We build lubrication units for machine tools and need a motor-driven oil pump with its own relief valve to feed slideways, gears and bearings.
The pump hangs on our motor bracket and draws from the tank below it.

1. Volume: 5,000 a year.
2. Delivery: at least 25 l/min of ISO VG 46 oil at 1,500 rpm and 10 bar, with oil from 0 to 70 °C.
3. Drive: our 750 W four-pole motor, turning the pump anticlockwise as seen facing its shaft end.
4. Suction: the oil lies up to 0.5 m below the pump, which must draw it up unaided.
5. Relief valve: opening pressure adjustable on the machine from 5 to 12 bar with ordinary spanners, and guarded against casual turning.
6. Blocked line: a pressure switch stops the motor after two minutes. Until then the pressure must stay below 20 bar, the rating of our pipes.
7. Bracket: bore 52 H7, 20 mm deep, with two M8 threads at (32, 32) and (-32, -32) mm from the shaft axis. The bolts go in from the pump side.
8. Coupling: bore 15 mm, for a 5 x 5 mm key. It needs at least 30 mm of shaft beyond the bracket.
9. Pipes: G1 threads on opposite sides of the pump, on one line square to the shaft.
10. Room: 175 x 200 mm across the shaft and 190 mm along it, shaft included. Mass under 8 kg, so that one fitter can hold it up to the bracket.
11. Bearing life: 15,000 hours at 10 bar.
12. Service: shaft seals renewable from the drive end without opening the pump, and the relief valve removable without undoing the pipes.

The maker is an iron foundry with its own machine shop. Its core boxes open in two halves only.

## Design

**How much oil, and what moves it**

25 l/min at 1,500 rpm is 16.7 cm³ a turn with no leakage. Thin oil at 70 °C will leak past any rotor, so I aim near 20 cm³.

Three kinds of pump can do it. An external gear pair of module 3 with 12 teeth needs a face 29 mm wide (2π × 3² × 12 × 29 = 19.7 cm³), but also a second shaft with its own bearings. A vane rotor in a 54 mm ring, 3 mm off centre, needs about 20 mm of width. It also needs ground slots and a set of loose vanes, which must slide out in cold oil before it draws anything. A trochoid pair has two moving pieces and one shaft, and its chambers open by geometry alone. With a suction lift and oil at 0 °C, I take the trochoid.

The inner rotor has six lobes, 47.9 mm over the tips and 35.9 mm over the roots. The outer has seven and runs 3 mm off the shaft axis. At 24.95 mm wide they displace about π × (2.394² − 1.794²) × 2.495 = 19.7 cm³ a turn, or 29.6 l/min. That leaves 4.6 l/min for leakage.

**Keeping the gaps small**

The rotors run in a pocket 64 mm across and 25 mm deep, with 0.05 mm of end play and 0.12 mm of play round the rim. The end play decides the housing material. Aluminium grows about 12 millionths per degree more than steel, so from 20 to 70 °C the gap would open by 25 × 12e-6 × 50 = 0.015 mm. Face leakage goes with the cube of the gap, so it would more than double. Cast iron grows with the rotors, suits the foundry, and at about 7 kg for the whole pump stays inside the mass limit.

Both rotors are pressed and sintered steel. Each has one lobe outline along its whole length, which a press makes directly, and only the faces and round fits need grinding. They are steam treated rather than quenched, because quenching would distort the sized lobes.

**Shaft and bearings**

Delivery pressure pushes the inner rotor sideways. At 10 bar the force is at most 1.0 MPa × 47.9 × 24.95 = 1,195 N. I could put both bearings in front of the rotors and leave the rear cover plain. The nearer one would then sit about 38 mm from the cover joint and carry 1,195 × 55 / 29.5 = 2,230 N, which gives a 6301 under 1,000 hours. Its outer ring would also cut into the oil ducts. So the rotors sit between the bearings.

The 6301 in the rear cover is 27.5 mm from the rotors' middle and the 6202 in front is 55 mm away. The rear one takes two thirds of the load, 797 N. With a rating of about 9.7 kN its life is (9,700 / 797)³ = 1,800 million turns, or 20,000 hours.

The shaft is C45, turned, induction hardened under the seals and ground. Its worst section is the rotor's key seat, where 16.5 mm of the 20 mm is left. At 20 bar the side load doubles to 2,390 N and the bending stress there is about 100 MPa.

**Sealing a shaft that sits under suction**

Oil that leaks along the shaft reaches both bearings and lubricates them. It then returns to the inlet, in front through a slanted 3 mm drilling and behind through a channel in the cover. The lip seals therefore see only inlet pressure, but that can be below atmospheric, and air must stay out. I fit two seals, both lips toward the oil, with grease between them. A circlip at the mouth of the spigot backs them, so they come out from the drive end.

**Oil ways that the foundry can core**

The passages from the ports to the rotors are cored. They are widest in the plane of the port axis and taper 8.5° both ways from it, so a two-part core box opens. The narrowest section is about 435 mm², so the suction oil moves at 493,000 / 435 = 1.1 m/s.

The housing is sand cast, then turned, milled, drilled and tapped. The spigot and seal bore are turned in one chucking, so the seals run true to the bracket.

The cover is held by three M6 screws and set by two dowels. At 20 bar over the 74 mm O-ring groove it is pushed off with 8,600 N, which is 2,870 N or 143 MPa in each screw.

**Where the relief valve goes**

The valve is 138 mm long from its closed end to its cap. Standing straight out from the side it would make the pump about 255 mm wide. Laid along the shaft toward the motor it would bring the length to 197 mm, over the 190 mm allowed. Laid parallel to the port line it fits. It has its own iron body on a flat pad beside the ports, with four screws and a fibre gasket, so it comes off with the pipes still on.

A hardened 90° poppet closes on a seat of 10.5 mm mean diameter, 86.6 mm². Opening at 12 bar takes 104 N. The spring, 1.8 mm wire with ten working coils, gives 10.1 N/mm. An M8 screw sets it between two stops, at 1.5 and 11.7 mm of squeeze, which is 1.7 to 13.6 bar. At the top setting with the poppet wide open the spring is still 28.8 mm long, against about 21.6 mm solid. A locknut holds the screw and a screwed cap covers both.

To pass 29.6 l/min at 12 bar the poppet needs about 14 mm² of opening, or 0.6 mm of lift. It has 2.5 mm. The poppet, bonnet and cap are turned, the last two from hexagon bar.

**Bought parts and assembly**

Bearings, seals, O-rings, keys, dowels, shaft nut, circlip, sealing rings and screws are standard.

1. The front bearing goes on the shaft, and both go into the housing from the front.
2. The inner seal, plate, greased outer seal and circlip follow.
3. From the rear go the rotor key, both rotors, the dowels and the cover with its O-ring.
4. The rear bearing slides on and the nut clamps it. The bearing cap and rating plate share three screws.
5. The valve is built on the bench, screwed to its pad, set against a gauge, locked and capped.
6. The coupling key goes in, and plugs close the ports.

**Check against the brief**

- Volume, 5,000 a year: met, since castings, pressed rotors and turned parts suit it.
- Delivery of 25 l/min at 10 bar: to be tested. 29.6 l/min is displaced, so leakage may take 15%.
- 750 W motor: missed with oil at 0 °C, to be tested warm. The oil takes 29.6 × 10 / 0.6 = 493 W, which leaves 257 W for friction. At 0 °C it is near 0.5 Pa·s, and its drag in the 0.06 mm round the outer rotor alone takes 0.5 × 4.3² × 0.005 / 0.00006 = 770 W. The buyer must be asked for a tank heater or a larger motor, sized once the drag on the rotors' faces is worked out too. The rotation is met, since the inlet lies where the chambers grow when the shaft turns anticlockwise.
- Suction lift of 0.5 m: to be tested.
- Setting range of 5 to 12 bar: met by calculation, 1.7 to 13.6 bar, with 13 and 24 mm spanners, and the cap closing over the screw at every setting.
- Below 20 bar with the line blocked: to be tested. I estimate 2 to 3 bar above the setting, so about 15 bar at a 12 bar setting. The valve returns the oil to the inlet, so in two minutes the pump warms by 860 × 120 / (7 × 500) = 29 °C and the oil by more: the test must start at 70 °C, and be repeated from 0 °C, where thick oil raises the pressure most.
- Bracket: met, with a 52 mm spigot 19 mm long and two 9 mm holes right through.
- Coupling: met, with 33 mm of shaft beyond the bracket.
- Pipes: met, two G1 ports on one line.
- Room and mass: met, 155 x 178 x 168 mm with the transport plugs in, inside 175 x 200 x 190 mm, and about 7 kg of the 8 allowed.
- Bearing life: met by calculation, 20,000 hours against 15,000.
- Service: met. With the coupling half and its key off, the seals come out from the front, and the valve leaves the pipes alone.

There are weak spots. With the line blocked at 15 bar the oil alone takes 740 W, so the motor is overloaded, by my estimate at 860 W. With warm oil two minutes of that is bearable: IEC 60034-1 asks three-phase motors to stand 1.5 times their rated current that long. A unit that may stay blocked needs a 1.1 kW motor or a setting near 10 bar. Two of the valve's screw holes pass 2.2 mm from the poppet's bore, which is tolerable because that bore is at inlet pressure, and even 20 bar would stress the wall only 2 × 8 / 2.2 = 7 MPa. The mounting bolts pass through the cover, so the pump must be unbolted before the rotors can be reached. It must not be left running dry, yet it draws air before oil: the suction test must show how long it stands that.

design.py (build123d, millimetres) builds the pieces and their assembly, and ends with product, the parts list, where each made piece names the folder of its shop programs. Its other words: bodies: what moves as one, the first standing still; joins: how the copies of a body hold; joints: a tree, each at 0 in the pose drawn; after: joints that move first; holds_by: the pair that keeps a setting, or hand, or load; loose: taken away before the rest moves; flexible: thin and springy; stops: copies that meet at the end of a range; couples: gears, screws, belts and cables; followers: pushed along until they touch; springs: their two ends; order: each copy with the way it comes from, and how far; show: about six seconds of the product at work; stands: false if it is held, hung or bolted down; mounted: what a wall, door or bench holds; comes_out: pulls right out; part_of: the larger machine; in_place: wound, tied or threaded where it sits; yearly: how many are made in a year; spec: the ratings, loads, sizes and flows of such a product; fills: oil, gas, sand, potting or vacuum in a vessel, not drawn.

FILE: design.py
"""Trochoid lubrication pump with relief valve: 20 cm3 a turn, 12 bar, anticlockwise from the shaft end, inlet at -y."""
import math

from build123d import *


UP = (Align.CENTER, Align.CENTER, Align.MIN)
DOWN = (Align.CENTER, Align.CENTER, Align.MAX)
DRAFT, DRILL_POINT, EDGE, BREAK = 1.5, 140, 0.5, 0.25  # an edge on a face that seals is only broken
M6, M6_CORE, M6_CLEAR, M6_HEAD, WASHER_T = 6, 5, 6.6, 10, 1.6
M8, M8_CORE, M8_CLEAR, M8_PITCH, M8_FLATS, M8_HEAD_H, NUT_H = 8, 6.8, 9, 1.25, 13, 5.3, 6.8
RUN_OUT = 2  # drilled beyond an M6 thread

# Rotors
LOBES, OFFSET, ROOT_D, LOBE_D = 7, 3, 54, 14  # of the outer rotor; the inner has one lobe less
LOBE_CIRCLE = (ROOT_D + LOBE_D) / 2 - 2 * OFFSET
POCKET_D, POCKET_H = 64, 25
RIM_PLAY, END_PLAY, TIP_PLAY, ROOT_PLAY, KEYWAY_PLAY = 0.12, 0.05, 0.12, 0.6, 0.06  # the keyway is D10
ROTOR_D, ROTOR_H, ROTOR_BORE, KEYWAY_DEPTH = POCKET_D - RIM_PLAY, POCKET_H - END_PLAY, 20, 2.8
KIDNEY_R, KIDNEY_W, KIDNEY_FROM, KIDNEY_TO, KIDNEY_DEPTH = 22.5, 10, 41, 151, 9

# Housing: z = 0 is its joint with the cover; the barrel is centred on the outer rotor
BARREL_D, BARREL_H, SHOULDER_RUN, SHOULDER_RISE = 114, 25, 30, 6
HEAD_BACK, HEAD_FRONT, HEAD_W, HEAD_CROWN, CROWN_R, HEAD_H = -39, 41, 80, 1, 100, 75
CORNER_R, HEAD_BLEND, BOSS_BLEND, PAD_R = 4, 6, 4, 3
SPIGOT_D, SPIGOT_TOP, SPIGOT_EDGE, SPIGOT_ROOT = 52, 94, 1, 0.4
BOSS_D, PORT_Y, PORT_Z = 53, 66, 46
PORT_D, PORT_PITCH, PORT_DEPTH, PORT_CORE, PORT_CORE_DEPTH = 33.25, 2.309, 25, 30.75, 29  # G1 to ISO 228: 19 of full thread, and the tap's lead
CHAMBER_D, CHAMBER_Y = 26, 22  # cored behind each port
DUCT_W, DUCT_TO, DUCT_TOP, DUCT_FOOT, DUCT_TAPER = 13, 140, 55, 19, 8.5  # cored on to the kidney, where the oil stays under 1.2 m/s
PAD_X, PAD_Z, PAD_L, PAD_W, PAD_ROOT = 64, 46, 54, 40, 30
FEED_D, FEED_Y, RETURN_D, RETURN_Y, OIL_DEPTH = 12, 14, 15, -7, 48  # drillings to the valve and back
CLIP_Z, CLIP_GROOVE_D, CLIP_GROOVE_W = 90, 44.5, 1.85  # DIN 472, with a shorter edge beyond it: the circlip only backs the seals
# Both seals face the oil, one behind the other, so that the greased room between them relieves inward to the drain
SEAL_D, SEAL_W, SEAL_PLAY, SEAL_PLATE_T = 42, 7, 0.3, 1
SEAL_FLOOR = CLIP_Z - 2 * (SEAL_W + SEAL_PLAY) - SEAL_PLATE_T
LEAD_IN, DRAIN_D, DRAIN_L, DRAIN_SLANT = 1.4, 3, 22, 35  # leak oil passes the front bearing and the inner lip on its way to the inlet
SHAFT_HOLE, RELIEF_D, RELIEF_H = 21, 29, 1  # the relief clears a bearing's inner ring
MOUNT_D, MOUNT_XY = 9, 32  # two M8 bolts go through the pump into its bracket
MOUNTS = [(MOUNT_XY, MOUNT_XY), (-MOUNT_XY, -MOUNT_XY)]

# Bearings (bore, outside, width): the front one floats; the rear one locates the shaft, and slides off with the cover once its nut is undone
FRONT_BEARING, FRONT_Z, FRONT_FLOOR = (15, 35, 11), 62, 61.5  # 6202
REAR_BEARING, REAR_TOP = (12, 37, 12), -9  # 6301
REAR_Z = REAR_TOP - REAR_BEARING[2]

# Cover, bearing cap and rating plate
COVER_T, HUB_D, HUB_H, HUB_BLEND, CAP_T, CAP_EDGE, PLATE_D, PLATE_T = 14, 72, 18, 3, 14, 1.5, 71, 0.8
MOUNT_SPOT_D, MOUNT_SPOT_H = 18, 0.5  # skimmed flat for the mounting bolts' washers
BOLT_CIRCLE, CAP_CIRCLE, SINK_D, SINK_H = 94, 56, 11, M6 + WASHER_T
COVER_THREAD, CAP_THREAD, PAD_THREAD = 14, 10.5, 11
DOWEL_D, DOWEL_L, DOWEL_IN, DOWEL_HOLE = 6, 16, 10, 7
DOWEL_OVER, DOWEL_GRIP, DOWEL_SLIP = 0.01, 0.005, 0.03  # an m6 pin, captive between M7 in the housing and E8 in the cover
DOWEL_ANGLE, DOWEL_SLOT = 165, 1  # the cover's second hole is a slot along the line of the pins
SHADOW_DEPTH, GROOVE_D, GROOVE_W, GROOVE_H, CORD = 1.5, 74, 3, 1.5, 2
CAP_PLAY, CAP_ROOM, CAP_GROOVE_D = 0.15, 11, 42.4
CAP_BORE, CAP_SEAT = REAR_BEARING[1] + 0.1, CAP_PLAY - REAR_Z - HUB_H
JOINT_Z = M6 + WASHER_T + PLATE_T + CAP_T + HUB_H  # above the heads of the three rear screws

# Shaft; keys to DIN 6885 (width, length, depth of seat, middle)
SHAFT_D, SHAFT_TOP, SHAFT_END, SHAFT_EDGE = 15, 128, -28, 1
DRIVE_D, TRACK_D = SHAFT_D - 0.01, SHAFT_D - 0.1  # the front bearing slides over the drive end, and clears the lips' track (h11)
FRONT_SEAT_D, REAR_SEAT_D = FRONT_BEARING[0] + 0.003, REAR_BEARING[0] - 0.01  # j5, pressed; g5, clamped by the nut
JOURNAL_D, UNDERCUT_W, UNDERCUT_H = ROTOR_BORE - 0.04, 2, 0.25
TAIL_D, TAIL_PITCH, TAIL_NECK_D, TAIL_EDGE, TAIL_TOP = 12, 1, 10.4, 0.7, REAR_Z - 1  # M12x1
SHAFT_NUT_D, SHAFT_NUT_FACE, SHAFT_NUT_H = 22, 17, 5.4
CENTRE_D, CENTRE_PILOT, CENTRE_DEPTH = 4.25, 2, 4.5  # DIN 332 A2
KEY_GRIP, KEY_SLIP, KEY_END_PLAY = 0.02, 0.02, 0.2  # P9 holds the coupling's key; the rotor's is laid into H9 by hand
COUPLING_KEY = (5, 25, 3, 110)
ROTOR_KEY = (6, 20, 3.5, POCKET_H / 2)
KEYSEATS = [(ROTOR_BORE, ROTOR_KEY, KEY_SLIP), (SHAFT_D, COUPLING_KEY, -KEY_GRIP)]
TAPE_Z, TAPE_W, TAPE_T = 101, 18, 0.2

# Relief valve: z = 0 is the middle of its body, and z runs out along its axis
GASKET_T, SOLE, DECK, LUG_TOP, LUG_D, SCREW_L, SCREW_W = 0.5, 16, 6, 13, 13.4, 41, 27
RIDGE_D, RIDGE_END, NECK_END, NOSE_D, NOSE_END, NOSE_EDGE = 26, -24, 31, 31, 51, 1
RIDGE_BLEND, LUG_BLEND = 1.2, 1
SEAT_D, SEAT_Z, SPOT_D, SPOT_H, NOSE_THREAD = 10, -4, 25, 1, 22
GUIDE_D, GUIDE_END, GUIDE_LEAD, GUIDE_FLARE = 16, 26.5, 2, 1.15  # a 30 degree funnel leads the poppet in
FEED_DEPTH, RETURN_DEPTH = 19, 15  # from the sole
POPPET_D, POPPET_L, POPPET_TIP, STEM_D, STEM_L = GUIDE_D - 0.1, 34, 2, 12, 15
CUP_D, CUP_FLOOR, VENT_D, VENT_END, CROSS_D, VENT_Z = 12.5, 21, 3, 6, 2.5, 8
SPRING_D, SPRING_WIRE, SPRING_COILS, SPRING_FREE, SPRING_L = 12, 1.8, 10, 43, 32.5  # 10 N/mm, set to open just over 12 bar
BUTTON_D, BUTTON_T, PILOT_D, PILOT_L = 12.6, 3, 7.9, 3
HEX, BONNET_HEX, ACORN_HEX, ACORN_D, ACORN_L, ACORN_EDGE, RING_T = 24, 16, 13, 22, 42, 1, 1.5
STUD_IN, STUD_OUT, FINE_PITCH, NECK_W, NECK_H = 20, 18, 1.5, 3, 1.15  # M20x1.5 and M18x1.5
COLLAR = 1  # centres the cap's sealing ring
THREAD_IN, THREAD_OUT = 16, 13
STUD_IN_L, STUD_OUT_L = NECK_W + THREAD_IN, COLLAR + NECK_W + THREAD_OUT
BONNET_BORE, BONNET_DEPTH, BONNET_THREAD, ACORN_THREAD, ACORN_DEPTH, ADJUSTER_L = 13, 29, 12, 20, 40, 40
BONNET_Z, BONNET_L = NOSE_END - SPOT_H + RING_T, STUD_IN_L + BONNET_HEX + STUD_OUT_L
SPRING_Z = SEAT_Z + CUP_FLOOR
LIFT = BONNET_Z - STUD_IN_L - SEAT_Z - POPPET_L
ADJUSTER_TIP, LOCKNUT_Z = SPRING_Z + SPRING_L + BUTTON_T, BONNET_Z + BONNET_HEX + STUD_OUT_L
# The valve opens at 1.7 bar with the spring seat on the bonnet's floor and the screw's head 2 clear of the cap, at 13.6 with that head on the locknut
SETTING = (ADJUSTER_TIP - (BONNET_Z - STUD_IN_L + BONNET_DEPTH), ADJUSTER_TIP + ADJUSTER_L - LOCKNUT_Z - NUT_H)
GASKET_SQUEEZE = 0.05  # under the four screws
VALVE_X = PAD_X + GASKET_T - GASKET_SQUEEZE + SOLE


def polar(radius, angles, x=0):
    return [(x + radius * math.cos(math.radians(a)), radius * math.sin(math.radians(a))) for a in angles]


COVER_SCREWS = polar(BOLT_CIRCLE / 2, (75, 195, 315), OFFSET)
DOWELS = polar(BOLT_CIRCLE / 2, (DOWEL_ANGLE, DOWEL_ANGLE + 180), OFFSET)
CAP_SCREWS = polar(CAP_CIRCLE / 2, (90, 210, 330))
PAD_SCREWS = [(u * SCREW_L / 2, v * SCREW_W / 2) for u, v in ((1, 1), (-1, 1), (-1, -1), (1, -1))]
OIL_HOLES = [((FEED_Y, 0), FEED_D), ((RETURN_Y, 0), RETURN_D)]
DRAIN = Plane(Pos(0, -(FRONT_BEARING[1] + LEAD_IN) / 2, SEAL_FLOOR - LEAD_IN / 2) * Rot(-DRAIN_SLANT, 0, 0))
PAD = Plane((PAD_X, 0, PAD_Z), x_dir=(0, 1, 0), z_dir=(1, 0, 0))
INLET, OUTLET = (Plane((0, side * PORT_Y, PORT_Z), x_dir=(1, 0, 0), z_dir=(0, side, 0)) for side in (-1, 1))
VALVE_PARTING = Plane((0, 0, 0), x_dir=(0, 0, -1), z_dir=(1, 0, 0))


def lean(height):
    """What a cast wall draws in over this height."""
    return height * math.tan(math.radians(DRAFT))


def turned(points, rounds=()):
    """A half section of (radius, z) revolved about z; rounds are (corner's number, radius)."""
    with BuildPart() as solid:
        with BuildSketch(Plane.XZ) as section:
            Polygon(*points, align=None)
            for corner, radius in rounds:
                fillet(section.vertices().sort_by_distance(points[corner])[0], radius)
        revolve(axis=Axis.Z)
    return solid.part


def drill(d, depth, thread=0, thread_depth=0):
    """A blind hole with the drill's point, and its thread."""
    point = d / 2 / math.tan(math.radians(DRILL_POINT / 2))
    add(turned([(0, 0), (0, -depth - point), (d / 2, -depth), (d / 2, 0)]), mode=Mode.SUBTRACT)
    if thread:
        bore(thread, thread_depth)


def lead_in(d, flare, depth):
    Cone(d / 2, d / 2 + flare, depth, align=DOWN, mode=Mode.SUBTRACT)


def bore(d, depth, edge=0):
    Cylinder(d / 2, depth, align=DOWN, mode=Mode.SUBTRACT)
    if edge:
        lead_in(d, edge, edge)


def kidneys(width=KIDNEY_W, end=KIDNEY_TO):
    """Inlet and outlet; the lands between them are as wide as the chamber that crosses them."""
    with BuildSketch() as ports:
        with BuildLine(mode=Mode.PRIVATE):
            middle = CenterArc((OFFSET / 2, 0), KIDNEY_R, KIDNEY_FROM, end - KIDNEY_FROM)
        SlotArc(middle, width)
        mirror(about=Plane.XZ)
    return ports.sketch


def housing_form(stock=0):
    """Barrel, head, port bosses and valve pad with their blends; the mould parts at x = 0."""
    r, w = BARREL_D / 2, HEAD_W / 2
    with BuildPart() as form:
        with Locations((OFFSET, 0)):
            add(turned([(0, -stock), (r, -stock), (r, BARREL_H), (r - SHOULDER_RUN, BARREL_H + SHOULDER_RISE), (0, BARREL_H + SHOULDER_RISE)], [(2, CORNER_R)]))
        with BuildSketch(Plane.XY.offset(BARREL_H / 2)) as head:
            Polygon((HEAD_FRONT, -w), (HEAD_FRONT, w), (0, w + HEAD_CROWN), (HEAD_BACK, w), (HEAD_BACK, -w), (0, -w - HEAD_CROWN), align=None)
            fillet(head.vertices().filter_by(lambda v: abs(v.X) > 1), CORNER_R)
            fillet(head.vertices().filter_by(lambda v: abs(v.X) < 1), CROWN_R)
        extrude(amount=HEAD_H)
        fillet(form.edges(Select.NEW), HEAD_BLEND)
        with Locations((0, 0, PORT_Z)):
            Cylinder(BOSS_D / 2, 2 * (PORT_Y + stock), rotation=(90, 0, 90))
        fillet(form.edges(Select.NEW), BOSS_BLEND)
        reach = PAD_X - PAD_ROOT
        with BuildSketch(PAD.offset(-reach)):
            RectangleRounded(PAD_L + 2 * lean(reach), PAD_W + 2 * lean(reach), PAD_R)
        extrude(amount=reach + stock, taper=DRAFT)
        fillet(form.edges(Select.NEW), PAD_R)
    return form.part


def oil_ways():
    """The cored passages from each port to its kidney, drafted both ways from the ports' axis, where the core box parts."""
    with BuildPart() as ways:
        with BuildSketch(Plane.XY.offset(PORT_Z)) as widest:
            add(kidneys(DUCT_W, DUCT_TO))
        for end in (DUCT_TOP, DUCT_FOOT):
            extrude(widest.sketch, end - PORT_Z, taper=DUCT_TAPER)
        fillet(ways.edges().group_by(Axis.Z)[-1], PAD_R)
        reach = PORT_Y - CHAMBER_Y
        chamber = turned([(0, 0), (0, -reach), (CHAMBER_D / 2, -reach), (CHAMBER_D / 2, 0)], [(2, PAD_R)])
        with Locations(INLET, OUTLET):
            add(chamber)
    return ways.part


def make_housing():
    with BuildPart() as housing:
        add(housing_form())
        split(bisect_by=Plane.XY.offset(HEAD_H), keep=Keep.BOTTOM)
        with Locations((0, 0, HEAD_H)):
            Cylinder(SPIGOT_D / 2, SPIGOT_TOP - HEAD_H, align=UP)
        fillet(housing.edges().sort_by_distance((0, 0, HEAD_H))[0], SPIGOT_ROOT)
        with Locations((0, 0, SPIGOT_TOP)):
            bore(SEAL_D, SPIGOT_TOP - SEAL_FLOOR)
            bore(FRONT_BEARING[1], SPIGOT_TOP - FRONT_FLOOR)
            bore(RELIEF_D, SPIGOT_TOP - FRONT_FLOOR + RELIEF_H)
            bore(SHAFT_HOLE, SPIGOT_TOP)
        chamfer(housing.edges().group_by(Axis.Z)[-1].sort_by(SortBy.RADIUS)[-1], SPIGOT_EDGE)
        for z, d, flare in ((SPIGOT_TOP, SEAL_D, EDGE), (CLIP_Z, SEAL_D, EDGE), (SEAL_FLOOR, FRONT_BEARING[1], LEAD_IN)):
            with Locations((0, 0, z)):
                lead_in(d, flare, LEAD_IN)
        with Locations((0, 0, CLIP_Z + CLIP_GROOVE_W)):
            bore(CLIP_GROOVE_D, CLIP_GROOVE_W)
        add(oil_ways(), mode=Mode.SUBTRACT)
        with BuildSketch():
            add(kidneys())
        extrude(amount=POCKET_H + KIDNEY_DEPTH, mode=Mode.SUBTRACT)
        with from_below([(OFFSET, 0)]):
            bore(POCKET_D, POCKET_H, BREAK)
        with from_below(COVER_SCREWS):
            drill(M6_CORE, COVER_THREAD + RUN_OUT, M6, COVER_THREAD)
        with from_below(DOWELS):
            drill(DOWEL_D - 0.2, DOWEL_IN + 1, DOWEL_D - DOWEL_GRIP, DOWEL_IN)
        with Locations(*MOUNTS):
            Hole(MOUNT_D / 2)
        with Locations(INLET, OUTLET):
            bore(PORT_CORE, PORT_CORE_DEPTH)
            bore(PORT_D, PORT_DEPTH, BREAK)
        with Locations(DRAIN):
            Cylinder(DRAIN_D / 2, 2 * DRAIN_L, mode=Mode.SUBTRACT)
        for at, d in OIL_HOLES:
            with Locations(PAD), Locations(at):
                drill(d, OIL_DEPTH)
        with Locations(PAD), Locations(*PAD_SCREWS):
            drill(M6_CORE, PAD_THREAD + RUN_OUT, M6, PAD_THREAD)
    return housing.part


def from_below(places, z=0):
    return Locations(*[Pos(x, y, z) * Rot(180, 0, 0) for x, y in places])


def cover_form(stock=0):
    """Disc and hub, and the arrow for the way of rotation."""
    r, hub = BARREL_D / 2, HUB_D / 2
    with BuildPart() as form:
        with Locations((OFFSET, 0)):
            add(turned([(0, stock), (0, -COVER_T), (r - lean(COVER_T), -COVER_T), (r + lean(stock), stock)], [(2, CORNER_R)]))
        add(turned([(0, 0), (0, -HUB_H - stock), (hub - lean(stock), -HUB_H - stock), (hub + lean(HUB_H), 0)]))
        fillet(form.edges(Select.NEW), HUB_BLEND)
        with BuildSketch(Plane((OFFSET + BOLT_CIRCLE / 2, 0, -COVER_T))):
            Polygon((0, 11), (-4.5, 2), (-2, 2), (-2, -11), (2, -11), (2, 2), (4.5, 2), align=None)
        extrude(amount=-1, taper=15)
    return form.part


def make_cover():
    with BuildPart() as cover:
        add(cover_form())
        chamfer(cover.edges().sort_by(Axis.Z)[-1], EDGE)
        Hole(SHAFT_HOLE / 2)
        with from_below([(0, 0)], -HUB_H):
            bore(REAR_BEARING[1], HUB_H + REAR_TOP, EDGE)
            bore(RELIEF_D, HUB_H + REAR_TOP + RELIEF_H)
        with BuildSketch():  # shadow ports balance the rotors; the channel drains the rear bearing to suction
            add(kidneys())
            Rectangle(GROOVE_W, KIDNEY_R, align=(Align.CENTER, Align.MAX))
        extrude(amount=-SHADOW_DEPTH, mode=Mode.SUBTRACT)
        with Locations((OFFSET, 0, -GROOVE_H)):
            add(make_ring(GROOVE_D - 2 * GROOVE_W, GROOVE_D, GROOVE_H), mode=Mode.SUBTRACT)
        with Locations(*DOWELS):
            drill(DOWEL_D - 0.2, DOWEL_HOLE + 1)
        with BuildSketch():
            with Locations(DOWELS[0]):
                Circle((DOWEL_D + DOWEL_SLIP) / 2)
            with Locations(DOWELS[1]):
                SlotCenterToCenter(DOWEL_SLOT, DOWEL_D + DOWEL_SLIP, rotation=DOWEL_ANGLE)
        extrude(amount=-DOWEL_HOLE, mode=Mode.SUBTRACT)
        with from_below(MOUNTS, -COVER_T):
            CounterBoreHole(MOUNT_D / 2, MOUNT_SPOT_D / 2, MOUNT_SPOT_H)
        with from_below(COVER_SCREWS, -COVER_T):
            CounterBoreHole(M6_CLEAR / 2, SINK_D / 2, SINK_H)
        with from_below(CAP_SCREWS, -HUB_H):
            drill(M6_CORE, CAP_THREAD + RUN_OUT, M6, CAP_THREAD)
    return cover.part


def make_bearing_cap():
    with BuildPart() as cap:
        Cone(HUB_D / 2 - lean(CAP_T), HUB_D / 2, CAP_T, align=DOWN)
        chamfer(cap.edges().sort_by(Axis.Z)[-1], EDGE)
        chamfer(cap.edges().sort_by(Axis.Z)[0], CAP_EDGE)
        bore(CAP_GROOVE_D, GROOVE_H)
        bore(CAP_BORE, CAP_SEAT, BREAK)
        bore(RELIEF_D, CAP_ROOM)
        with Locations(*CAP_SCREWS):
            Hole(M6_CLEAR / 2)
    return cap.part


def make_rating_plate():
    with BuildPart() as plate:
        Cylinder(PLATE_D / 2, PLATE_T, align=UP)
        with Locations(*CAP_SCREWS):
            Hole(M6_CLEAR / 2)
    return plate.part


def make_shaft():
    lands = [(TAIL_D, TAIL_TOP), (REAR_SEAT_D, REAR_TOP), (JOURNAL_D, FRONT_Z), (FRONT_SEAT_D, FRONT_Z + FRONT_BEARING[2]), (TRACK_D, CLIP_Z), (DRIVE_D, SHAFT_TOP)]
    with BuildPart() as shaft:
        start = SHAFT_END
        for d, end in lands:
            with Locations((0, 0, start)):
                Cylinder(d / 2, end - start, align=UP)
            start = end
        chamfer(shaft.edges().filter_by(GeomType.CIRCLE).group_by(SortBy.RADIUS)[-1], EDGE)
        chamfer(shaft.edges().sort_by(Axis.Z)[0], TAIL_EDGE)
        chamfer(shaft.edges().sort_by(Axis.Z)[-1], SHAFT_EDGE)
        for z, d in ((FRONT_Z, FRONT_BEARING[0] - 2 * UNDERCUT_H), (REAR_TOP - UNDERCUT_W, REAR_BEARING[0] - 2 * UNDERCUT_H), (TAIL_TOP, TAIL_NECK_D)):
            with Locations((0, 0, z)):
                add(make_ring(d, ROTOR_BORE, UNDERCUT_W), mode=Mode.SUBTRACT)
        with Locations(Pos(0, 0, SHAFT_TOP), Pos(0, 0, SHAFT_END) * Rot(180, 0, 0)):
            drill(CENTRE_PILOT, CENTRE_DEPTH)
            Cone(0, CENTRE_D / 2, CENTRE_D / 2 / math.tan(math.radians(30)), align=DOWN, mode=Mode.SUBTRACT)
        for d, key, fit in KEYSEATS:
            with BuildSketch(key_seat(d, key)):
                SlotOverall(key[1] + KEY_END_PLAY, key[0] + fit)
            extrude(amount=d, mode=Mode.SUBTRACT)
    return shaft.part


def key_seat(d, key):
    _, _, depth, middle = key
    return Plane((d / 2 - depth, 0, middle), x_dir=(0, 0, 1), z_dir=(1, 0, 0))


def trochoid(angle):
    """A point of the inner rotor: the path of an outer lobe's centre, less the lobe's radius."""
    slow, fast = (Vector(p) for p in polar(1, (angle, LOBES * angle)))
    normal = (slow * LOBE_CIRCLE + fast * LOBES * OFFSET).normalized()
    return slow * LOBE_CIRCLE + fast * OFFSET - normal * (LOBE_D + TIP_PLAY) / 2


def make_inner_rotor(stock=0):
    step = 3  # degrees of the trochoid to each arc
    with BuildPart() as rotor:
        with BuildSketch(Plane.XY.offset(-stock)):
            with BuildLine():
                for angle in range(0, 360, step):
                    ThreePointArc(trochoid(angle), trochoid(angle + step / 2), trochoid(angle + step))
            make_face()
            with BuildSketch(mode=Mode.SUBTRACT) as keyed:
                Rectangle(ROTOR_BORE / 2 + KEYWAY_DEPTH, ROTOR_KEY[0] + KEYWAY_PLAY, align=(Align.MIN, Align.CENTER))
                fillet(keyed.vertices(), EDGE)
                Circle(ROTOR_BORE / 2 - stock)
        extrude(amount=ROTOR_H + 2 * stock)
    return rotor.part


def make_outer_rotor(stock=0):
    with BuildPart() as rotor:
        with Locations((0, 0, -stock)):
            Cylinder(ROTOR_D / 2, ROTOR_H + 2 * stock, align=UP)
        chamfer(rotor.edges().filter_by(GeomType.CIRCLE), EDGE + stock)  # clears the pocket's corner
        with BuildSketch(Plane.XY.offset(-stock)) as lobes:
            Circle((ROOT_D + ROOT_PLAY) / 2)
            with PolarLocations(LOBE_CIRCLE, LOBES):
                Circle(LOBE_D / 2, mode=Mode.SUBTRACT)
            fillet(lobes.vertices(), 2)
        extrude(amount=ROTOR_H + 2 * stock, mode=Mode.SUBTRACT)
    return rotor.part


def make_gasket():
    with BuildPart() as gasket:
        with BuildSketch():
            RectangleRounded(PAD_L, PAD_W, PAD_R)
        extrude(amount=GASKET_T)
        with Locations(*PAD_SCREWS):
            Hole(M6_CLEAR / 2)
        for at, d in OIL_HOLES:
            with Locations(at):
                Hole(d / 2)
    return gasket.part


def valve_form(stock=0):
    """Block, ridge, nose and four screw lugs; the mould parts through the axis."""
    ridge, nose = RIDGE_D / 2, NOSE_D / 2
    with BuildPart() as form:
        with BuildSketch(VALVE_PARTING) as plan:
            RectangleRounded(PAD_L + 2 * lean(SOLE), PAD_W + 2 * lean(SOLE), PAD_R)
        extrude(amount=DECK, taper=DRAFT)
        extrude(plan.sketch, -SOLE - stock, taper=DRAFT)
        fillet(form.faces().sort_by(Axis.X)[-1].edges(), 1.5)
        add(turned([(0, RIDGE_END), (ridge, RIDGE_END), (ridge, NECK_END - 1), (nose, NECK_END), (nose, NOSE_END), (0, NOSE_END)], [(1, 8), (2, 1.5), (3, 1.5)]))
        fillet(form.edges(Select.NEW), RIDGE_BLEND)
        with BuildSketch(VALVE_PARTING), Locations(*PAD_SCREWS):
            Circle(LUG_D / 2)
        extrude(amount=LUG_TOP + stock, taper=DRAFT)
        fillet(form.edges(Select.NEW), LUG_BLEND)
    return form.part


def make_valve_body():
    with BuildPart() as body:
        add(valve_form())
        chamfer(body.edges().sort_by(Axis.Z)[-1], NOSE_EDGE)
        with Locations((0, 0, NOSE_END)):
            bore(SPOT_D, SPOT_H)
            bore(STUD_IN - FINE_PITCH, NOSE_END - GUIDE_END)
            bore(GUIDE_D, NOSE_END - SEAT_Z)
            drill(SEAT_D, NOSE_END + FEED_Y)
        with Locations((0, 0, NOSE_END - SPOT_H)):
            bore(STUD_IN, NOSE_THREAD - SPOT_H, BREAK)
        with Locations((0, 0, GUIDE_END)):
            lead_in(GUIDE_D, GUIDE_FLARE, GUIDE_LEAD)
        with Locations((0, 0, SEAT_Z)):
            lead_in(SEAT_D, EDGE, EDGE)
        for (at, d), depth in zip(OIL_HOLES, (FEED_DEPTH, RETURN_DEPTH)):
            with Locations(VALVE_PARTING), from_below([at], -SOLE):
                drill(d, depth)
        with Locations(VALVE_PARTING), Locations(*PAD_SCREWS):
            Hole(M6_CLEAR / 2)
    return body.part


def poppet_outline():
    """From the tip over the 90 degree cone and the stem to the guide; z = 0 is the seat."""
    seat = SEAT_D / 2 + EDGE
    return [(seat - POPPET_TIP, -POPPET_TIP), (STEM_D / 2, STEM_D / 2 - seat), (STEM_D / 2, STEM_L - 2), (POPPET_D / 2, STEM_L), (POPPET_D / 2, POPPET_L)]


def make_poppet():
    with BuildPart() as poppet:
        add(turned([(0, -POPPET_TIP), *poppet_outline(), (0, POPPET_L)]))
        with Locations((0, 0, POPPET_L)):
            bore(CUP_D, POPPET_L - CUP_FLOOR)
            drill(VENT_D, POPPET_L - VENT_END)
        with Locations(Plane.YZ.shift_origin((0, 0, VENT_Z))):  # vents the spring's room to the return
            Hole(CROSS_D / 2)
    return poppet.part


def make_spring_seat():
    with BuildPart() as seat:
        Cylinder(BUTTON_D / 2, BUTTON_T, align=UP)
        Cylinder(PILOT_D / 2, PILOT_L, align=DOWN)
        chamfer(seat.edges().sort_by(Axis.Z)[0], EDGE)
    return seat.part


def hexagon(flats, height):
    """With its corners turned off at 30 degrees."""
    face, out = (flats - EDGE) / 2, flats / 4
    drop = out * math.tan(math.radians(30))
    with BuildPart() as nut:
        with BuildSketch():
            RegularPolygon(flats / 2, 6, major_radius=False)
        extrude(amount=height)
        add(turned([(0, 0), (face, 0), (face + out, drop), (face + out, height - drop), (face, height), (0, height)]), mode=Mode.INTERSECT)
    return nut.part


def stud(d, length, thread):
    """A threaded end with its relief."""
    with BuildPart() as end:
        Cylinder(d / 2, length, align=UP)
        chamfer(end.edges().sort_by(Axis.Z)[-1], NECK_H)
        with Locations((0, 0, length - thread - NECK_W)):
            add(make_ring(d - 2 * NECK_H, d, NECK_W), mode=Mode.SUBTRACT)
    return end.part


def make_bonnet():
    with BuildPart() as bonnet:
        add(hexagon(HEX, BONNET_HEX))
        add(stud(STUD_IN, STUD_IN_L, THREAD_IN), rotation=(180, 0, 0))
        with Locations((0, 0, BONNET_HEX)):
            add(stud(STUD_OUT, STUD_OUT_L, THREAD_OUT))
        with from_below([(0, 0)], -STUD_IN_L):
            bore(BONNET_BORE, BONNET_DEPTH, EDGE)
            bore(M8_CLEAR, BONNET_L - BONNET_THREAD)
        with Locations((0, 0, BONNET_HEX + STUD_OUT_L)):
            bore(M8, BONNET_L, BREAK)
    return bonnet.part


def make_valve_cap():
    with BuildPart() as cap:
        add(hexagon(HEX, ACORN_HEX))
        Cylinder(ACORN_D / 2, ACORN_L, align=UP)
        chamfer(cap.edges().sort_by(Axis.Z)[-1], ACORN_EDGE)
        with from_below([(0, 0)]):
            bore(STUD_OUT - FINE_PITCH, ACORN_DEPTH)
            bore(STUD_OUT, ACORN_THREAD, BREAK)
    return cap.part


def make_ring(inside, outside, height):
    return turned([(inside / 2, 0), (outside / 2, 0), (outside / 2, height), (inside / 2, height)])


def make_spring():
    return make_ring(SPRING_D - 2 * SPRING_WIRE, SPRING_D, SPRING_L)


# Bought parts
def make_screw(length, socket=5):
    with BuildPart() as screw:
        Cylinder(M6_HEAD / 2, M6, align=UP)
        Cylinder(M6 / 2, length, align=DOWN)
        ends = screw.edges().sort_by(Axis.Z)
        chamfer([ends[0], ends[-1]], 0.6)
        with BuildSketch(Plane.XY.offset(M6)):
            RegularPolygon(socket / 2, 6, major_radius=False)
        extrude(amount=-0.55 * M6, mode=Mode.SUBTRACT)
    return screw.part


def make_adjusting_screw():
    with BuildPart() as screw:
        add(hexagon(M8_FLATS, M8_HEAD_H))
        Cylinder(M8 / 2, ADJUSTER_L, align=DOWN)
        chamfer(screw.edges().sort_by(Axis.Z)[0], 0.6)
    return screw.part


def make_locknut():
    with BuildPart() as nut:
        add(hexagon(M8_FLATS, NUT_H))
        Hole(M8 / 2)
    return nut.part


def make_spring_washer():
    with BuildPart() as washer:
        add(make_ring(6.1, 9.9, WASHER_T))
        with Locations((4, 0, WASHER_T / 2)):
            Box(4, 0.5, 4, rotation=(20, 0, 0), mode=Mode.SUBTRACT)
    return washer.part


def make_bearing(inside, outside, width):
    between = inside + 0.32 * (outside - inside)
    inner, outer = make_ring(inside, between, width), make_ring(between + 0.5, outside, width)
    return [chamfer(ring.edges().filter_by(GeomType.CIRCLE).group_by(SortBy.RADIUS)[side], EDGE) for ring, side in ((inner, 0), (outer, -1))]


def make_lip_seal():
    r, rim = TRACK_D / 2, SEAL_D / 2
    with BuildPart() as seal:
        add(turned([(r + 2.5, SEAL_W), (r + 1.5, 5), (r, 2), (r + 1.5, 0.5), (r + 3, 0.5), (r + 3, 5), (rim - 2.5, 5), (rim - 2.5, 0), (rim - EDGE, 0), (rim, 1),
                    (rim, SEAL_W - EDGE), (rim - EDGE, SEAL_W)]))
        with BuildSketch(Plane.XY.offset(SEAL_W)):  # shallow panels in its back
            Circle(rim - 3.5)
            Circle(r + 4, mode=Mode.SUBTRACT)
            with PolarLocations((r + rim) / 2, 6):
                Rectangle(rim - r, 6, mode=Mode.SUBTRACT)
        extrude(amount=-0.2, mode=Mode.SUBTRACT)
    return seal.part


INTERNAL_CIRCLIP_T = 1.75  # ring thickness
INTERNAL_CIRCLIP_LUG = 5.9  # height of the lugs, across the ring
INTERNAL_CIRCLIP_B = 4.1  # ring's width opposite the gap
INTERNAL_CIRCLIP_HOLE = 2.5  # plier holes
INTERNAL_CIRCLIP_GROOVE = 44.5  # groove diameter
INTERNAL_CIRCLIP_GAP = 7.1  # gap between the lugs, fitted


def make_internal_circlip_ring():
    outer = INTERNAL_CIRCLIP_GROOVE / 2  # it presses on the groove's floor
    reach, across = outer - INTERNAL_CIRCLIP_LUG + INTERNAL_CIRCLIP_HOLE, INTERNAL_CIRCLIP_GAP / 2 + INTERNAL_CIRCLIP_HOLE  # a plier hole from the middle of the ring, and of the gap
    turn = math.asin(across / reach)
    with BuildPart() as ring:
        with BuildSketch() as flat:
            Circle(outer + INTERNAL_CIRCLIP_B)
            with Locations((0, -0.2 * INTERNAL_CIRCLIP_B)):
                Circle(outer - 0.8 * INTERNAL_CIRCLIP_B, mode=Mode.SUBTRACT)  # off centre: the ring thins towards its lugs
            with Locations(Location((0, 0, 0), (0, 0, math.degrees(turn)))):
                with Locations((-INTERNAL_CIRCLIP_GAP / 4, -outer)):
                    Rectangle(2 * INTERNAL_CIRCLIP_HOLE + INTERNAL_CIRCLIP_GAP / 2, 2 * INTERNAL_CIRCLIP_LUG)
            mirror(about=Plane.YZ)
            Circle(outer, mode=Mode.INTERSECT)
            Rectangle(INTERNAL_CIRCLIP_GAP, 2 * outer, align=(Align.CENTER, Align.MAX), mode=Mode.SUBTRACT)
            fillet(flat.vertices(), 0.2 * INTERNAL_CIRCLIP_B)
            with Locations(*[(side * across, -reach * math.cos(turn)) for side in (-1, 1)]):
                Circle(INTERNAL_CIRCLIP_HOLE / 2, mode=Mode.SUBTRACT)  # for the pliers
        extrude(amount=INTERNAL_CIRCLIP_T)
    return ring.part


def make_shaft_nut():
    with BuildPart() as nut:
        add(make_ring(TAIL_D, SHAFT_NUT_D, SHAFT_NUT_H))
        chamfer(nut.edges().group_by(Axis.Z)[0].sort_by(SortBy.RADIUS)[-1], (SHAFT_NUT_D - SHAFT_NUT_FACE) / 2)
        with PolarLocations(SHAFT_NUT_D / 2, 4):  # for a hook spanner
            Box(4, 3, SHAFT_NUT_H, align=UP, mode=Mode.SUBTRACT)
    return nut.part


def make_key(width, length):
    with BuildPart() as key:
        with BuildSketch():
            SlotOverall(length, width)
        extrude(amount=width)
        chamfer(key.edges().filter_by(Plane.XY), 0.3)
    return key.part


def make_dowel():
    with BuildPart() as dowel:
        Cylinder((DOWEL_D + DOWEL_OVER) / 2, DOWEL_L, align=UP)
        chamfer(dowel.edges().filter_by(GeomType.CIRCLE), EDGE)
    return dowel.part


def make_o_ring(inside):
    with BuildPart() as ring:
        Torus((inside + CORD) / 2, CORD / 2)  # its groove squeezes it by a quarter
    return ring.part


def make_port_plug():
    """Keeps dirt out until the pipes are fitted."""
    return turned([(0, -11), (PORT_D / 2 - 1, -11), (PORT_D / 2, -9), (PORT_D / 2, 0), (18, 0), (18, 1), (13.5, 1), (13, -10), (0, -10)], [(6, EDGE), (7, 1)])


def make_key_tape():
    """Keeps the key in until the coupling is fitted."""
    width, _, depth, _ = COUPLING_KEY
    r, corner = SHAFT_D / 2, Vector(SHAFT_D / 2 - depth + width, width / 2)
    leaves = math.degrees(math.atan2(corner.Y, corner.X) + math.acos(r / corner.length))
    left, right = polar(r, (leaves, -leaves))
    with BuildPart() as tape:
        with BuildSketch():
            with BuildLine():
                Polyline(right, (corner.X, -corner.Y), corner, left)
                ThreePointArc(left, (-r, 0), right)
            inside = make_face()
            offset(amount=TAPE_T)
            add(inside, mode=Mode.SUBTRACT)
        extrude(amount=TAPE_W)
    return tape.part

PUMP = Pos(0, 0, JOINT_Z)
VALVE = PUMP * Pos(VALVE_X, 0, PAD_Z) * Rot(90, 0, 0)

if __name__ == "__main__":
    flip = Rot(180, 0, 0)
    plate_z = -HUB_H - CAP_T - PLATE_T
    cover_seats = [PUMP * Pos(x, y, SINK_H - COVER_T) * flip for x, y in COVER_SCREWS]
    cap_seats = [PUMP * Pos(x, y, plate_z) * flip for x, y in CAP_SCREWS]
    lug_seats = [VALVE * VALVE_PARTING.location * Pos(u, v, LUG_TOP) for u, v in PAD_SCREWS]
    front_inner, front_outer = make_bearing(*FRONT_BEARING)
    rear_inner, rear_outer = make_bearing(*REAR_BEARING)
    assembly = Compound(children=[
        PUMP * make_housing(),  # Housing-1
        PUMP * make_cover(),  # Cover-1
        PUMP * Pos(0, 0, -HUB_H) * make_bearing_cap(),  # Bearing cap-1
        PUMP * Pos(0, 0, plate_z) * make_rating_plate(),  # Rating plate-1
        PUMP * make_shaft(),  # Shaft-1
        PUMP * Pos(0, 0, END_PLAY / 2) * make_inner_rotor(),  # Inner rotor-1
        PUMP * Pos(OFFSET, 0, END_PLAY / 2) * make_outer_rotor(),  # Outer rotor-1
        PUMP * key_seat(ROTOR_BORE, ROTOR_KEY).location * make_key(*ROTOR_KEY[:2]),  # Rotor key-1
        PUMP * key_seat(SHAFT_D, COUPLING_KEY).location * make_key(*COUPLING_KEY[:2]),  # Coupling key-1
        PUMP * Pos(0, 0, TAPE_Z) * make_key_tape(),  # Key tape-1
        PUMP * Pos(0, 0, FRONT_Z) * front_inner,  # Front bearing inner ring-1
        PUMP * Pos(0, 0, FRONT_Z) * front_outer,  # Front bearing outer ring-1
        PUMP * Pos(0, 0, REAR_Z) * rear_inner,  # Rear bearing inner ring-1
        PUMP * Pos(0, 0, REAR_Z) * rear_outer,  # Rear bearing outer ring-1
        PUMP * Pos(0, 0, REAR_Z) * flip * make_shaft_nut(),  # Shaft nut-1
        PUMP * Pos(0, 0, SEAL_FLOOR) * make_lip_seal(),  # Lip seal-1
        PUMP * Pos(0, 0, SEAL_FLOOR + SEAL_W + SEAL_PLATE_T) * make_lip_seal(),  # Lip seal-2
        PUMP * Pos(0, 0, SEAL_FLOOR + SEAL_W) * make_ring(30, SEAL_D - 0.1, SEAL_PLATE_T),  # Seal plate-1
        PUMP * Pos(0, 0, CLIP_Z) * Rot(0, 0, 140) * make_internal_circlip_ring(),  # Bore circlip-1
        *[PUMP * Pos(x, y, DOWEL_IN) * flip * make_dowel() for x, y in DOWELS],  # Dowel
        PUMP * Pos(OFFSET, 0, -GROOVE_H / 2) * make_o_ring(GROOVE_D - 2 * CORD),  # Cover O-ring-1
        PUMP * Pos(0, 0, -HUB_H - GROOVE_H / 2) * make_o_ring(38),  # Cap O-ring-1
        *[seat * make_spring_washer() for seat in cover_seats + cap_seats + lug_seats],  # Spring washer
        *[seat * Pos(0, 0, WASHER_T) * make_screw(20) for seat in cover_seats],  # Cover screw
        *[seat * Pos(0, 0, WASHER_T) * make_screw(25) for seat in cap_seats],  # Cap screw
        *[seat * Pos(0, 0, WASHER_T) * make_screw(40) for seat in lug_seats],  # Valve screw
        *[PUMP * port.location * make_port_plug() for port in (INLET, OUTLET)],  # Port plug
        PUMP * PAD.location * make_gasket(),  # Gasket-1
        VALVE * make_valve_body(),  # Valve body-1
        VALVE * Pos(0, 0, SEAT_Z) * make_poppet(),  # Poppet-1
        VALVE * Pos(0, 0, SPRING_Z) * make_spring(),  # Spring-1
        VALVE * Pos(0, 0, SPRING_Z + SPRING_L) * make_spring_seat(),  # Spring seat-1
        VALVE * Pos(0, 0, BONNET_Z - RING_T) * make_ring(STUD_IN + 0.2, STUD_IN + 4, RING_T),  # Bonnet sealing ring-1
        VALVE * Pos(0, 0, BONNET_Z) * Rot(0, 0, 30) * make_bonnet(),  # Bonnet-1
        VALVE * Pos(0, 0, ADJUSTER_TIP + ADJUSTER_L) * make_adjusting_screw(),  # Adjusting screw-1
        VALVE * Pos(0, 0, LOCKNUT_Z) * make_locknut(),  # Locknut-1
        VALVE * Pos(0, 0, BONNET_Z + BONNET_HEX) * make_ring(STUD_OUT + 0.2, STUD_OUT + 4, RING_T),  # Cap sealing ring-1
        VALVE * Pos(0, 0, BONNET_Z + BONNET_HEX + RING_T) * Rot(0, 0, 30) * make_valve_cap(),  # Valve cap-1
    ])


def on_valve(z):
    return [VALVE_X, -z, JOINT_Z + PAD_Z]


def copies(name, last, first=1):
    return [f"{name}-{n}" for n in range(first, last + 1)]


def put(names, way, travel):
    return {"put": names, "from": way, "travel": travel}


PAINT = "#b3bcb0 paint"  # the built pump is sprayed as a whole, not piece by piece
FRONT, REAR, SIDE, OUT, IN = [0, 0, 1], [0, 0, -1], [1, 0, 0], [0, -1, 0], [0, 1, 0]
HARDEST, SCREW_OUT = (360 * mm / M8_PITCH for mm in (SETTING[1], ADJUSTER_L + 1))
CAP_OFF = 360 * ACORN_DEPTH / FINE_PITCH  # the cap leaves its thread halfway and is then lifted off
SUCTION, DELIVERY = ([0, side * (PORT_Y - 15), JOINT_Z + PORT_Z] for side in (-1, 1))
FILLING, EMPTYING = ([x, y, JOINT_Z + POCKET_H / 2] for x, y in polar(ROOT_D / 2 - OFFSET, (-540 / LOBES, 540 / LOBES), OFFSET))  # two chambers between the lobes

product = {
    "name": "Trochoid lubrication pump with relief valve",
    "yearly": 5000,
    "part_of": "machine tool lubrication unit",
    "stands": False,
    "mounted": ["Housing-1"],
    "pieces": {
        "Housing": {"folder": "housing", "material": "cast iron", "finish": PAINT},
        "Cover": {"folder": "cover", "material": "cast iron", "finish": PAINT},
        "Bearing cap": {"folder": "bearing_cap", "material": "cast iron", "finish": PAINT},
        "Rating plate": {"folder": "rating_plate", "material": "aluminium 5052-H32", "finish": "#b8505c paint"},
        "Shaft": {"folder": "shaft", "material": "steel C45", "finish": "ground steel",
                  "threads": [{"male": True, "d": TAIL_D, "pitch": TAIL_PITCH, "from": [0, 0, TAIL_TOP], "to": [0, 0, SHAFT_END]}]},
        "Inner rotor": {"folder": "inner_rotor", "material": "sintered steel", "finish": "ground steel"},
        "Outer rotor": {"folder": "outer_rotor", "material": "sintered steel", "finish": "ground steel"},
        "Gasket": {"folder": "gasket", "material": "vulcanised fibre", "finish": "card"},
        "Valve body": {"folder": "valve_body", "material": "cast iron", "finish": PAINT,
                       "threads": [{"male": False, "d": STUD_IN, "pitch": FINE_PITCH, "from": [0, 0, NOSE_END - SPOT_H], "to": [0, 0, NOSE_END - NOSE_THREAD]}]},
        "Poppet": {"folder": "poppet", "material": "steel C45", "finish": "ground steel"},
        "Spring": {"folder": "spring", "material": "spring steel", "finish": "spring steel"},
        "Spring seat": {"folder": "spring_seat", "material": "free-cutting steel 11SMnPb30", "finish": "bright steel"},
        "Bonnet": {"folder": "bonnet", "material": "free-cutting steel 11SMnPb30", "finish": PAINT,
                   "threads": [{"male": True, "d": STUD_IN, "pitch": FINE_PITCH, "from": [0, 0, -NECK_W], "to": [0, 0, -STUD_IN_L]},
                               {"male": True, "d": STUD_OUT, "pitch": FINE_PITCH, "from": [0, 0, BONNET_HEX + COLLAR + NECK_W], "to": [0, 0, BONNET_HEX + STUD_OUT_L]},
                               {"male": False, "d": M8, "pitch": M8_PITCH, "from": [0, 0, BONNET_HEX + STUD_OUT_L], "to": [0, 0, BONNET_HEX + STUD_OUT_L - BONNET_THREAD]}]},
        "Valve cap": {"folder": "valve_cap", "material": "free-cutting steel 11SMnPb30", "finish": PAINT,
                      "threads": [{"male": False, "d": STUD_OUT, "pitch": FINE_PITCH, "from": [0, 0, 0], "to": [0, 0, ACORN_THREAD]}]},
        "Rotor key": {"bought": "parallel key DIN6885 A 6 x 6 x 20, steel C45", "material": "steel C45", "finish": "bright steel", "grams": 5.3},
        "Coupling key": {"bought": "parallel key DIN6885 A 5 x 5 x 25, steel C45", "material": "steel C45", "finish": "bright steel", "grams": 4.7},
        "Key tape": {"bought": "self-adhesive PVC tape 18 x 0.2", "material": "PVC", "finish": "black plastic", "grams": 0.2, "flexible": True},
        "Front bearing inner ring": {"bought": "BEARING 6202"},
        "Front bearing outer ring": {"bought": "BEARING 6202"},
        "Rear bearing inner ring": {"bought": "BEARING 6301"},
        "Rear bearing outer ring": {"bought": "BEARING 6301"},
        "Shaft nut": {"bought": "self-locking slotted bearing nut M12 x 1, 22 x 5.4, all steel", "material": "steel", "finish": "bright steel", "grams": 9,
                      "threads": [{"male": False, "d": TAIL_D, "pitch": TAIL_PITCH, "from": [0, 0, 0], "to": [0, 0, SHAFT_NUT_H]}]},
        "Bore circlip": {"bought": "bore circlip DIN 472 42 x 1.75, groove 44.5 x 1.85", "material": "spring steel", "finish": "blackened spring steel", "grams": 5.4, "flexible": True},
        "Lip seal": {"bought": "rotary shaft seal 15 x 42 x 7, type A, FKM", "material": "rubber FKM", "finish": "#74423f plastic", "grams": 16},
        "Seal plate": {"bought": "shim ring 30 x 42 x 1, steel, DIN 988", "material": "steel", "finish": "bright steel", "grams": 5.3},
        "Dowel": {"bought": "hardened dowel pin 6 m6 x 16, steel, ISO 8734", "material": "hardened steel, 60 HRC", "finish": "ground steel", "grams": 3.55},
        "Cover O-ring": {"bought": "ORING 70x2", "material": "rubber NBR"},
        "Cap O-ring": {"bought": "ORING 38x2", "material": "rubber NBR"},
        "Cover screw": {"bought": "ISO4762 M6x20", "finish": PAINT},
        "Cap screw": {"bought": "ISO4762 M6x25", "finish": PAINT},
        "Valve screw": {"bought": "ISO4762 M6x40", "finish": PAINT},
        "Spring washer": {"bought": "spring lock washer M6, DIN 7980, square section, 6.1 x 9.9 x 1.6", "material": "zinc steel", "finish": PAINT, "grams": 0.5},
        "Port plug": {"bought": "protective push-in plug for a G1 port", "material": "LDPE", "finish": "#b3bcb0 plastic", "grams": 3},
        "Bonnet sealing ring": {"bought": "flat sealing ring DIN 7603 20 x 24 x 1.5, copper, for M20", "material": "copper, annealed", "finish": PAINT, "grams": 1.8},
        "Cap sealing ring": {"bought": "flat sealing ring DIN 7603 18 x 22 x 1.5, vulcanised fibre, for M18", "material": "vulcanised fibre", "finish": PAINT, "grams": 0.2},
        "Adjusting screw": {"bought": "ISO4017 M8x40"},
        "Locknut": {"bought": "ISO4032 M8"},
    },
    "bodies": {
        "frame": ["Housing-1"],
        # The inner rotor floats along its key within the end play
        "shaft": ["Shaft-1", "Inner rotor-1", "Rotor key-1", "Coupling key-1", "Key tape-1", "Front bearing inner ring-1", "Rear bearing inner ring-1", "Shaft nut-1"],
        "outer rotor": ["Outer rotor-1"],
        "poppet": ["Poppet-1"],
        "adjuster": ["Adjusting screw-1"],
        "spring seat": ["Spring seat-1"],
        "locknut": ["Locknut-1"],
        "cap": ["Valve cap-1"],
        "inlet plug": ["Port plug-1"],
        "outlet plug": ["Port plug-2"],
    },
    "joins": [
        ["Front bearing inner ring-1", "Shaft-1", "press"],
        ["Coupling key-1", "Shaft-1", "press"],
        ["Key tape-1", "Shaft-1", "glue"],
        *[[name, "Housing-1", "press"] for name in copies("Lip seal", 2) + copies("Dowel", 2)],
    ],
    "joints": [
        {"name": "shaft", "type": "hinge", "on": "frame", "moves": "shaft", "at": [0, 0, JOINT_Z], "axis": FRONT},
        {"name": "outer rotor", "type": "hinge", "on": "frame", "moves": "outer rotor", "at": [OFFSET, 0, JOINT_Z + POCKET_H / 2], "axis": FRONT},
        {"name": "poppet", "type": "slide", "on": "frame", "moves": "poppet", "at": on_valve(SPRING_Z), "axis": OUT, "range": [0, LIFT]},
        {"name": "cap", "type": "screw", "on": "frame", "moves": "cap", "at": on_valve(BONNET_Z + BONNET_HEX), "axis": OUT, "pitch": FINE_PITCH, "range": [0, CAP_OFF], "comes_out": True},
        # The locknut need only be slackened to set the valve, and it comes off once the screw is out
        {"name": "adjuster", "type": "screw", "on": "frame", "moves": "adjuster", "at": on_valve(BONNET_Z + BONNET_HEX), "axis": OUT, "pitch": M8_PITCH, "range": [-HARDEST, SCREW_OUT], "comes_out": True,
         "after": {"cap": CAP_OFF, "locknut": HARDEST}, "holds_by": ["Locknut-1", "Bonnet-1"]},
        {"name": "locknut", "type": "screw", "on": "adjuster", "moves": "locknut", "at": on_valve(LOCKNUT_Z), "axis": OUT, "pitch": M8_PITCH, "range": [0, HARDEST], "after": {"cap": CAP_OFF}},
        {"name": "spring seat", "type": "slide", "on": "frame", "moves": "spring seat", "at": on_valve(SPRING_Z + SPRING_L), "axis": IN, "range": SETTING},
        {"name": "inlet plug", "type": "slide", "on": "frame", "moves": "inlet plug", "at": SUCTION, "axis": OUT, "range": [0, 30], "loose": True},
        {"name": "outlet plug", "type": "slide", "on": "frame", "moves": "outlet plug", "at": DELIVERY, "axis": IN, "range": [0, 30], "loose": True},
    ],
    "stops": [
        {"joint": "poppet", "at": 0, "between": ["Poppet-1", "Valve body-1"]},
        {"joint": "poppet", "at": LIFT, "between": ["Poppet-1", "Bonnet-1"]},
        {"joint": "adjuster", "at": -HARDEST, "between": ["Locknut-1", "Bonnet-1"]},
        {"joint": "spring seat", "at": SETTING[0], "between": ["Spring seat-1", "Bonnet-1"]},
        {"joint": "locknut", "at": HARDEST, "between": ["Locknut-1", "Adjusting screw-1"]},
    ],
    "couples": [{"follows": "outer rotor", "drive": "shaft", "ratio": (LOBES - 1) / LOBES, "between": ["Outer rotor-1", "Inner rotor-1"]}],
    "followers": [{"joint": "spring seat", "between": ["Spring seat-1", "Adjusting screw-1"], "toward": -1}],
    "springs": [{"copy": "Spring-1", "from": ["poppet", on_valve(SPRING_Z)], "to": ["spring seat", on_valve(SPRING_Z + SPRING_L)]}],
    "fills": [{"in": "Lip seal-2", "of": "grease", "litres": 0.002}],  # packed before the outer seal goes in
    "order": [
        {"put": ["Housing-1"]},
        {"group": "shaft", "steps": [{"put": ["Shaft-1"]}, put(["Front bearing inner ring-1", "Front bearing outer ring-1"], FRONT, 70)]},
        put(["@shaft"], FRONT, 125),
        put(["Lip seal-1"], FRONT, 60),
        put(["Seal plate-1"], FRONT, 60),
        put(["Lip seal-2"], FRONT, 60),
        put(["Bore circlip-1"], FRONT, 60),
        {"put": ["Rotor key-1"], "path": [[8, 0, 0], [0, 0, -60]]},
        put(["Inner rotor-1"], REAR, 60),
        put(["Outer rotor-1"], REAR, 60),
        put(copies("Dowel", 2), REAR, 40),
        {"group": "cover", "steps": [{"put": ["Cover-1"]}, put(["Cover O-ring-1"], FRONT, 10)]},
        put(["@cover"], REAR, 40),
        put(copies("Spring washer", 3), REAR, 20),
        put(copies("Cover screw", 3), REAR, 40),
        put(["Rear bearing inner ring-1", "Rear bearing outer ring-1"], REAR, 30),
        put(["Shaft nut-1"], REAR, 10),
        put(["Cap O-ring-1"], REAR, 15),
        put(["Bearing cap-1"], REAR, 20),
        put(["Rating plate-1"], REAR, 10),
        put(copies("Spring washer", 6, 4), REAR, 10),
        put(copies("Cap screw", 3), REAR, 30),
        {"group": "valve", "steps": [
            {"put": ["Valve body-1"]},
            put(["Poppet-1"], OUT, 60),
            put(["Spring-1"], OUT, 40),
            put(["Spring seat-1"], OUT, 10),
            put(["Bonnet sealing ring-1"], OUT, 20),
            put(["Bonnet-1"], OUT, 35),
            {"group": "adjuster", "steps": [{"put": ["Adjusting screw-1"]}, put(["Locknut-1"], IN, 40)]},
            put(["@adjuster"], OUT, 35)]},
        put(["Gasket-1"], SIDE, 10),
        put(["@valve"], SIDE, 20),
        put(copies("Spring washer", 10, 7), SIDE, 10),
        put(copies("Valve screw", 4), SIDE, 45),
        put(["Cap sealing ring-1"], OUT, 40),
        put(["Valve cap-1"], OUT, 40),
        put(["Coupling key-1"], SIDE, 20),
        {"put": ["Key tape-1"], "in_place": "wound"},
        put(["Port plug-1"], OUT, 20),
        put(["Port plug-2"], IN, 20),
    ],
    "show": [
        {"move": {"inlet plug": 30, "outlet plug": 30}, "seconds": 1},
        {"move": {"shaft": 840}, "seconds": 2.5, "steady": True},
        {"move": {"shaft": 1260, "poppet": LIFT}, "seconds": 1.25, "steady": True},
        {"move": {"shaft": 1680, "poppet": 0}, "seconds": 1.25, "steady": True},
    ],
    "spec": {
        "mates": [["Shaft-1", "keyed shaft 15"],
                  ["Housing-1", "spigot 52", [0, 0, JOINT_Z + HEAD_H], FRONT],
                  ["Housing-1", "G1 port", [0, -PORT_Y, JOINT_Z + PORT_Z], OUT],
                  ["Housing-1", "G1 port", [0, PORT_Y, JOINT_Z + PORT_Z], IN]],
        "size": [155, 178, 168], "grams": 7000, "watts": 750,  # mass, and the motor for 12 bar at 1,500 rpm
        "work": [{"drive": "shaft", "by": "motor", "rated": 4800, "out": "outer rotor", "travel": 360 * (LOBES - 1) / LOBES},
                 {"drive": "adjuster", "by": "hand", "out": "spring seat", "travel": SETTING[1] - SETTING[0], "newtons": 143}],  # highest setting, poppet wide open
        # With the outlet shut the valve as set holds 15 bar, which takes 860 W: a pump that may stay so gets a 1.1 kW motor, or is set to 10 bar
        "loads": [{"joint": "shaft", "newton_metres": 7.5}, {"in": "Housing-1", "bar": 20}, {"in": "Valve body-1", "bar": 20}],  # peak: outlet shut, cold oil, highest setting
        "flows": [{"of": "oil", "in": SUCTION, "out": FILLING},
                  {"of": "oil", "bar": 12, "in": EMPTYING, "out": DELIVERY},
                  {"of": "oil", "bar": 12, "in": DELIVERY, "out": SUCTION, "open": {"poppet": LIFT}, "shut": {"poppet": 0}}],
    },
}
